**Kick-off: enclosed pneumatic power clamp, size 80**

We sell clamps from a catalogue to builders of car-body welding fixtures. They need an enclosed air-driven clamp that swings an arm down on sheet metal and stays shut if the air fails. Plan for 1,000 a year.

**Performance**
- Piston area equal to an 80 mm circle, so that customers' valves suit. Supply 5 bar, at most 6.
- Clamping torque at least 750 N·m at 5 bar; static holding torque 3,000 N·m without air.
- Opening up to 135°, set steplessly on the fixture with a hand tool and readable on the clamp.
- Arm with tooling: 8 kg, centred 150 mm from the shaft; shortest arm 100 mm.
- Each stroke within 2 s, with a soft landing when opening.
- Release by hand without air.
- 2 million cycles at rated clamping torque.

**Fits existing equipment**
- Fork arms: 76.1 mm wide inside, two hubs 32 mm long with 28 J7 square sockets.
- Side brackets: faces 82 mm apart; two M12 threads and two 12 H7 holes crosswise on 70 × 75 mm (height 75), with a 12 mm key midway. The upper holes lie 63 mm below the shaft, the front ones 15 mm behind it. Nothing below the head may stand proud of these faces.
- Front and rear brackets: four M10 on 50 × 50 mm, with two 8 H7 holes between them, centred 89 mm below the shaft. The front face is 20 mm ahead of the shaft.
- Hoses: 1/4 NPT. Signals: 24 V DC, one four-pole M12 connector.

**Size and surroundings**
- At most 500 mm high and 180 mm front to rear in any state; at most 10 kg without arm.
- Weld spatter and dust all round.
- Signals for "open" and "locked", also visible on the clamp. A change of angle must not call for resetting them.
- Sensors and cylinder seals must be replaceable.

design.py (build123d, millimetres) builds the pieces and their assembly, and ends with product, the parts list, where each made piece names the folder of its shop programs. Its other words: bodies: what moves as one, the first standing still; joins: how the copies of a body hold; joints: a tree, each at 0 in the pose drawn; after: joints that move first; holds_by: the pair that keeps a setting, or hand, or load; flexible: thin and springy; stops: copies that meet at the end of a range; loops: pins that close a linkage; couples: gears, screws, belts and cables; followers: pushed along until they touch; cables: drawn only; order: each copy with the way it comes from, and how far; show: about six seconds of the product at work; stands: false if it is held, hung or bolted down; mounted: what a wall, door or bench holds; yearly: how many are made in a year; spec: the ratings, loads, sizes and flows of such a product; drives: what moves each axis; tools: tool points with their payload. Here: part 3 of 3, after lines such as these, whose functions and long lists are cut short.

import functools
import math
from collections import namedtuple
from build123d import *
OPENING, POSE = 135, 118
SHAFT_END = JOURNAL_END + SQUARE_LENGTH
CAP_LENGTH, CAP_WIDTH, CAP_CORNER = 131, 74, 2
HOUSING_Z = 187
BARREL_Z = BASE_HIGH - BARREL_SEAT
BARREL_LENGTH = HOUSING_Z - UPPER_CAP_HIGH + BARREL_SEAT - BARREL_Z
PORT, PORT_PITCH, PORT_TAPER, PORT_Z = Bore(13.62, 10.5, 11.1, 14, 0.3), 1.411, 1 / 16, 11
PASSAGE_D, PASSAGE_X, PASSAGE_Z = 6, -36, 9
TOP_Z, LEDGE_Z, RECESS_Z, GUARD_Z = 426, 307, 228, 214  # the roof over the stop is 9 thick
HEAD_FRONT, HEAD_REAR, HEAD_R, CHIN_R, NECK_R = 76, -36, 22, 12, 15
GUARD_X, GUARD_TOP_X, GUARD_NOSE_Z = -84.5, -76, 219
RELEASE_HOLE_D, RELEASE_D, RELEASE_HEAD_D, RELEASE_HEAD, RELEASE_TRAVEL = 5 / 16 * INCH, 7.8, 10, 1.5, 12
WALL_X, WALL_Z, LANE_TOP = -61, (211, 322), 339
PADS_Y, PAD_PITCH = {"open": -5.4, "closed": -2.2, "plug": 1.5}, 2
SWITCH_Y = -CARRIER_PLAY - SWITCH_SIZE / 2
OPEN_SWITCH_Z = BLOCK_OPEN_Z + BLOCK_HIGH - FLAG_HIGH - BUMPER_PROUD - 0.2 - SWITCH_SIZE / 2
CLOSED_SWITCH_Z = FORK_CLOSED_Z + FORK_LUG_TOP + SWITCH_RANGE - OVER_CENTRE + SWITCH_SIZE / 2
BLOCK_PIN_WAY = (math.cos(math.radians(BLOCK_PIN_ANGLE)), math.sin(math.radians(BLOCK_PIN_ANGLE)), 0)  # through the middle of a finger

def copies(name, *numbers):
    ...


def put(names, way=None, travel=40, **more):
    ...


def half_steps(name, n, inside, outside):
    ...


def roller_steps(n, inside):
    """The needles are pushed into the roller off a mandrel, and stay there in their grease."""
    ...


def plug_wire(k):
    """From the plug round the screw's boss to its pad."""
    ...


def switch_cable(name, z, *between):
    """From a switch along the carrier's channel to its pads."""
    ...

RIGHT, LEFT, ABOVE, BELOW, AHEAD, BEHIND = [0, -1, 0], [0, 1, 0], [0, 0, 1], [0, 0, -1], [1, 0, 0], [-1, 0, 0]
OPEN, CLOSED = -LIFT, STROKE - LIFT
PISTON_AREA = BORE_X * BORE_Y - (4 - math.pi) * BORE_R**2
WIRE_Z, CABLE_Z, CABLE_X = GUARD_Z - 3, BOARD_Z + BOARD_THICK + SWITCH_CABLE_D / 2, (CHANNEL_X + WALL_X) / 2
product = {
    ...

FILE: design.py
    # One rail: 24 V DC (10 to 30), 0.3 A, from the fixture's controller through M12 pins 1 and 3 to the board's J1, fuse, diode and surge suppressor.
    # Open switch: its cable to J2, and on to pin 2. Closed switch: its cable to J3, and on to pin 4. 100 mA each; each switch limits its own output.
    # Lamps: green on the supply, yellow on the open switch's output, blue on the closed one's, 5 mA each.
    # The cylinder is worked by an outside 5/2 valve, which the cell's stop circuit vents; a shut clamp stays locked.
    "cables": [*[{"d": 0.8, "finish": colour + " plastic", "through": plug_wire(k)} for k, colour in enumerate(("brown", "white", "blue", "black"))],
               switch_cable("open", OPEN_SWITCH_Z), switch_cable("closed", CLOSED_SWITCH_Z, [CABLE_X, SWITCH_Y, WALL_Z[1] - 5], [CABLE_X, PADS_Y["closed"], GUARD_Z + 3])],
    "order": [
        *half_steps("Left half-1", 2, RIGHT, LEFT), put("Guide track-1", RIGHT), put(copies("Track pin", 1, 2), LEFT),
        put([*copies("Housing dowel", 1, 2), "Thrust washer-2"], RIGHT), *roller_steps(2, RIGHT),
        {"group": "rod", "steps": [put("Piston rod-1"), put("Lock block-1", ABOVE, 30), put("Block pin-1", list(BLOCK_PIN_WAY), 15), put("Fork stem-1", ABOVE, 150), put("Lock screw-1", BEHIND, 30)]},
        {"group": "linkage", "steps": [put("Fork-1"), put("@rod", BELOW, 20), put("Stem pin-1", RIGHT, 30), put("Toggle link-1", ABOVE), put("Fork pin-1", RIGHT, 60),
                                       put("Output shaft-1", ABOVE, 60), put("Crank pin-1", RIGHT)]},
        put("@linkage", RIGHT, 90), *roller_steps(1, LEFT), put("Thrust washer-1", RIGHT, 60),
        {"group": "stop", "steps": [put("Closed stop-1"), put("Release pin-1", AHEAD, 30)]}, put("@stop", RIGHT),
        {"group": "right half", "steps": half_steps("Right half-1", 1, LEFT, RIGHT)}, put("@right half", RIGHT, 90),
        put(["Housing screw-1", *copies("Chin screw", 1, 2)], RIGHT, 50), put("Housing screw-2", LEFT, 50),
        put("Right plate-1", RIGHT), put([*copies("Head screw", 1, 2), "Plate screw-4"], RIGHT, 50),
        put("Left plate-1", LEFT), put(copies("Plate screw", 1, 2, 3), LEFT, 20),
        {"group": "cap", "steps": [put("Upper cap-1"), put("Rod seal-1", ABOVE, 25), put("Rod bush-1", ABOVE, 20), put(copies("Cap dowel", 1, 2), ABOVE, 20), put("Barrel O-ring-2", BELOW, 10)]},
        put("@cap", BELOW, 170),
        {"group": "piston", "steps": [put("Piston-1"), put(copies("Cup seal", 1, 2), in_place="opened"), put("Wear band-1", in_place="opened")]},
        put("Rod O-ring-1", in_place="opened"), put("@piston", BELOW, 30), put("Cushion boss-1", BELOW, 10), put("Piston screw-1", BELOW),
        put("Barrel-1", BELOW, 160),
        {"group": "needle", "steps": [put("Cushion needle-1"), put("Needle O-ring-1", in_place="opened")]},
        {"group": "base", "steps": [put("Base-1"), put("@needle", LEFT), put("Snap ring-1", LEFT, 10), put("Cushion seal-1", in_place="opened"),
                                    put([*copies("Bumper", 1, 2), "Barrel O-ring-1"], ABOVE, 10)]}, put("@base", BELOW, 20),
        put(copies("Tie bolt", 1, 2, 3, 4), BELOW, 200),
        put("Access plug-1", BEHIND, 15),
        {"group": "board", "steps": [put("Sensor board-1"), put(copies("Lamp", 1, 2, 3), ABOVE, 10)]},
        {"group": "box", "steps": [put("M12 plug-1"), put("Connector box-1", ABOVE, 10), put("Window-1", ABOVE, 15), put("@board", ABOVE, 15), put("Potting-1", in_place="poured")]},
        {"group": "cartridge", "steps": [put("Sensor carrier-1"), put(copies("Proximity switch", 1, 2), LEFT, 15), put(copies("Switch screw", 1, 2, 3, 4), RIGHT, 15),
                                         put("@box", BEHIND, 25), put("Box screw-1", BELOW, 25)]},
        put("@cartridge", BEHIND, 70), put("Carrier screw-1", BEHIND, 25), put("Box screw-2", BELOW, 25),
    ],
    "stands": False, "mounted": ["Left half-1", "Right half-1"],  # bolted to the fixture by its front, its rear or a side
    "show": [{"move": {"stroke": CLOSED}, "seconds": 1.5}, {"light": True, "seconds": 0.8}, {"move": {"stroke": OPEN}, "seconds": 1.5},
             {"move": {"stroke": CLOSED}, "seconds": 1.2}, {"move": {"stroke": 0}, "seconds": 1.2}],
    "spec": {
        "grams": 8760, "size": [HEAD_FRONT - GUARD_X, 2 * SHAFT_END, TOP_Z + RELEASE_HEAD], "volts": 24,
        "mates": [["Base-1", "NPT 1/4"], ["Upper cap-1", "NPT 1/4"], *[[half, thread] for half in ("Left half-1", "Right half-1") for thread in ("M12", "M10")]],
        "work": [{"drive": "stroke", "by": "fluid", "out": "swing", "travel": OPENING, "rated": round(0.5 * PISTON_AREA)}],
        "loads": [{"joint": "swing", "newton_metres": 3000}, {"in": "Barrel-1", "bar": 6}],
        "flows": [{"of": "air", "bar": 6, "in": [2 - CAP_LENGTH / 2, 0, PORT_Z], "out": [PASSAGE_X, 0, BARREL_Z + 2], "open": {"stroke": CLOSED}, "bore": PASSAGE_D - 1},
                  {"of": "air", "bar": 6, "in": [2 - CAP_LENGTH / 2, 0, HOUSING_Z - PORT_Z], "out": [PASSAGE_X, 0, BARREL_Z + BARREL_LENGTH - 2], "bore": PASSAGE_D - 2}],
    },
}
